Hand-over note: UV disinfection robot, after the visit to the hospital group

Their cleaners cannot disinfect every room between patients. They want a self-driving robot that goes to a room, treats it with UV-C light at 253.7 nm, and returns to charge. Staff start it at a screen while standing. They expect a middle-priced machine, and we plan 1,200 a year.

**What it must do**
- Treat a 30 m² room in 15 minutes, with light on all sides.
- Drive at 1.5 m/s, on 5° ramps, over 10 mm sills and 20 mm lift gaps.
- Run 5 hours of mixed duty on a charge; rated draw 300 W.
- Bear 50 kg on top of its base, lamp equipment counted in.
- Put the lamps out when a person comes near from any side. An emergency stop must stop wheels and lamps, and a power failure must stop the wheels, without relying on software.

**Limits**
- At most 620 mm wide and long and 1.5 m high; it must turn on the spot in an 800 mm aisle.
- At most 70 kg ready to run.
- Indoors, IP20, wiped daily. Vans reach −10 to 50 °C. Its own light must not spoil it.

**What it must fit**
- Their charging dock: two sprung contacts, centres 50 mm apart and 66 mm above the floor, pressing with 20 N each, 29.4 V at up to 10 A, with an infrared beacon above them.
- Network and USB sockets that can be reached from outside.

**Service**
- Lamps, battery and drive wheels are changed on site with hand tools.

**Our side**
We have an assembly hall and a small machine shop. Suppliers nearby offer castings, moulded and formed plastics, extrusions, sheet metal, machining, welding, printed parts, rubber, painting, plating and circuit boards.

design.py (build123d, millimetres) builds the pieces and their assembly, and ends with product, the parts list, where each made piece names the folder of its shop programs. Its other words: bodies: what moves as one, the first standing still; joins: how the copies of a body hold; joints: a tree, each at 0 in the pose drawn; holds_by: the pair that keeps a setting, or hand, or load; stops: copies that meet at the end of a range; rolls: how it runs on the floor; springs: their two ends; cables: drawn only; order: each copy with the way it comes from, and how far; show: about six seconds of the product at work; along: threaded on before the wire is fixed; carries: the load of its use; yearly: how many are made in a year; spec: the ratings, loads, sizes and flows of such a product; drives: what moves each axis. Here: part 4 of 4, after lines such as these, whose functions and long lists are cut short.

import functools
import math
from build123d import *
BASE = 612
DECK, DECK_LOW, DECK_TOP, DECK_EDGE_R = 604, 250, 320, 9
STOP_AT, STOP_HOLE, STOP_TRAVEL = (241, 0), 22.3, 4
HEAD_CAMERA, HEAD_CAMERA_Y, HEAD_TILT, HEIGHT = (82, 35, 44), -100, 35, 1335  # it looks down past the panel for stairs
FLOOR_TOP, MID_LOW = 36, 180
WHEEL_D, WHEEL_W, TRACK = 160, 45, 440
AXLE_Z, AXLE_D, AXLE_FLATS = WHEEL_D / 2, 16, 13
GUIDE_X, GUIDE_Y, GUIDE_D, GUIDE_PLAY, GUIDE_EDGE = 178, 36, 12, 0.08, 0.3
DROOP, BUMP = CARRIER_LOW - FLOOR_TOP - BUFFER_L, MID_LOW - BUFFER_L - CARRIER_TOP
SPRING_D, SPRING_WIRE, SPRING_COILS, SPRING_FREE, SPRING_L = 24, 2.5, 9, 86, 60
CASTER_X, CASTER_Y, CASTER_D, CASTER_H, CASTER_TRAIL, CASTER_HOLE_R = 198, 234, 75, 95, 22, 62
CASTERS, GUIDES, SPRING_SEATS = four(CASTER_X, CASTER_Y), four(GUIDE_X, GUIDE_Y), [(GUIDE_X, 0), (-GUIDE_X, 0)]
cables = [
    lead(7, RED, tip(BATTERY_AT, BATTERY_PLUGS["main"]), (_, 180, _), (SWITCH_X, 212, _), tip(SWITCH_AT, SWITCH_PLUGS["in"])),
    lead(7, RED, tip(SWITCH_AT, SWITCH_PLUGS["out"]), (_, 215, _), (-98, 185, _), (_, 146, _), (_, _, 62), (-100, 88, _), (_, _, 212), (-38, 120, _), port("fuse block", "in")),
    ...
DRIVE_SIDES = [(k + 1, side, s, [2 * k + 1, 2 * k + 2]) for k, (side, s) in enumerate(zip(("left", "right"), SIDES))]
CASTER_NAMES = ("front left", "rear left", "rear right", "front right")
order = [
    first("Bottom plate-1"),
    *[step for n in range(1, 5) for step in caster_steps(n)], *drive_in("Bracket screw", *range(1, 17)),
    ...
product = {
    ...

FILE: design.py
    # Each drive wheel rises over a step, and drops into a dip between the casters. Its spring presses it on the floor, and the floor is the load that holds it
    "joints": [
        *[joint for n, side, s, guides in DRIVE_SIDES for joint in (
            {"name": f"{side} suspension", "type": "slide", "on": "frame", "moves": f"{side} carrier", "at": [s * GUIDE_X, 0, AXLE_Z], "axis": [0, 0, 1], "range": [-DROOP, BUMP], "holds_by": "load"},
            {"name": f"{side} drive", "type": "hinge", "on": f"{side} carrier", "moves": f"{side} wheel", "at": [s * TRACK / 2, 0, AXLE_Z], "axis": [1, 0, 0]})],
        *[joint for name, (x, y) in zip(CASTER_NAMES, CASTERS) for joint in (
            {"name": f"{name} swivel", "type": "hinge", "on": "frame", "moves": f"{name} fork", "at": [x, y, CASTER_H - 8], "axis": [0, 0, 1]},
            {"name": f"{name} roll", "type": "hinge", "on": f"{name} fork", "moves": f"{name} wheel", "at": [x, y + CASTER_TRAIL, CASTER_D / 2], "axis": [1, 0, 0]})],
        {"name": "stop", "type": "slide", "on": "frame", "moves": "stop button", "at": [*STOP_AT, DECK_TOP], "axis": [0, 0, -1], "range": [0, STOP_TRAVEL], "holds_by": ["Stop button-1", "Stop switch-1"]},
    ],
    "stops": [
        *[{"joint": f"{side} suspension", "at": at, "between": [f"Wheel carrier-{n}", f"Buffer-{guides[0] + m}"]} for n, side, s, guides in DRIVE_SIDES for at, m in ((-DROOP, 0), (BUMP, 4))],
        *[{"joint": "stop", "at": at, "between": ["Stop button-1", "Stop switch-1"]} for at in (0, STOP_TRAVEL)],
    ],
    "springs": [{"copy": f"Spring-{n}", "from": [f"{side} carrier", [s * GUIDE_X, 0, MID_LOW - SPRING_L]], "to": ["frame", [s * GUIDE_X, 0, MID_LOW]]} for n, side, s, guides in DRIVE_SIDES],
    # 50 W at 180 r/min, direct drive
    "drives": [{"joint": f"{side} drive", "by": [f"Motor stator-{n}", f"Motor rotor-{n}"], "rated": 2.65, "peak": 4.7, "speed": 1080, "brake": True} for n, side, s, guides in DRIVE_SIDES],
    "rolls": {"along": [0, -1, 0], "wheels": [[f"{side} drive", f"Tyre-{n}"] for n, side, s, guides in DRIVE_SIDES] + [[f"{name} roll", f"Caster wheel-{k + 1}"] for k, name in enumerate(CASTER_NAMES)]},
    "cables": cables,
    "order": order,
    "show": [
        {"move": {"roll": 500}, "seconds": 2},
        {"light": True, "seconds": 1},
        {"move": {"left suspension": BUMP, "right suspension": BUMP}, "seconds": 0.4},
        {"move": {"left suspension": 0, "right suspension": 0}, "seconds": 0.4},
        {"move": {f"{name} swivel": 180 for name in CASTER_NAMES}, "seconds": 0.8},
        {"move": {"roll": 0}, "seconds": 2},
        {"move": {"stop": STOP_TRAVEL}, "seconds": 0.3},
    ],
    # The chassis is rated for 50 kg, on its deck plate.
    "carries": [{"on": ["Deck plate-1"], "newtons": 490}],
    # The hours are those of mixed duty; at the full 300 W the battery lasts 3.4
    "spec": {"size": [BASE, BASE, HEIGHT], "grams": 66000, "volts": 25.6, "watts": 300, "ip": 20, "run_hours": 5},
}
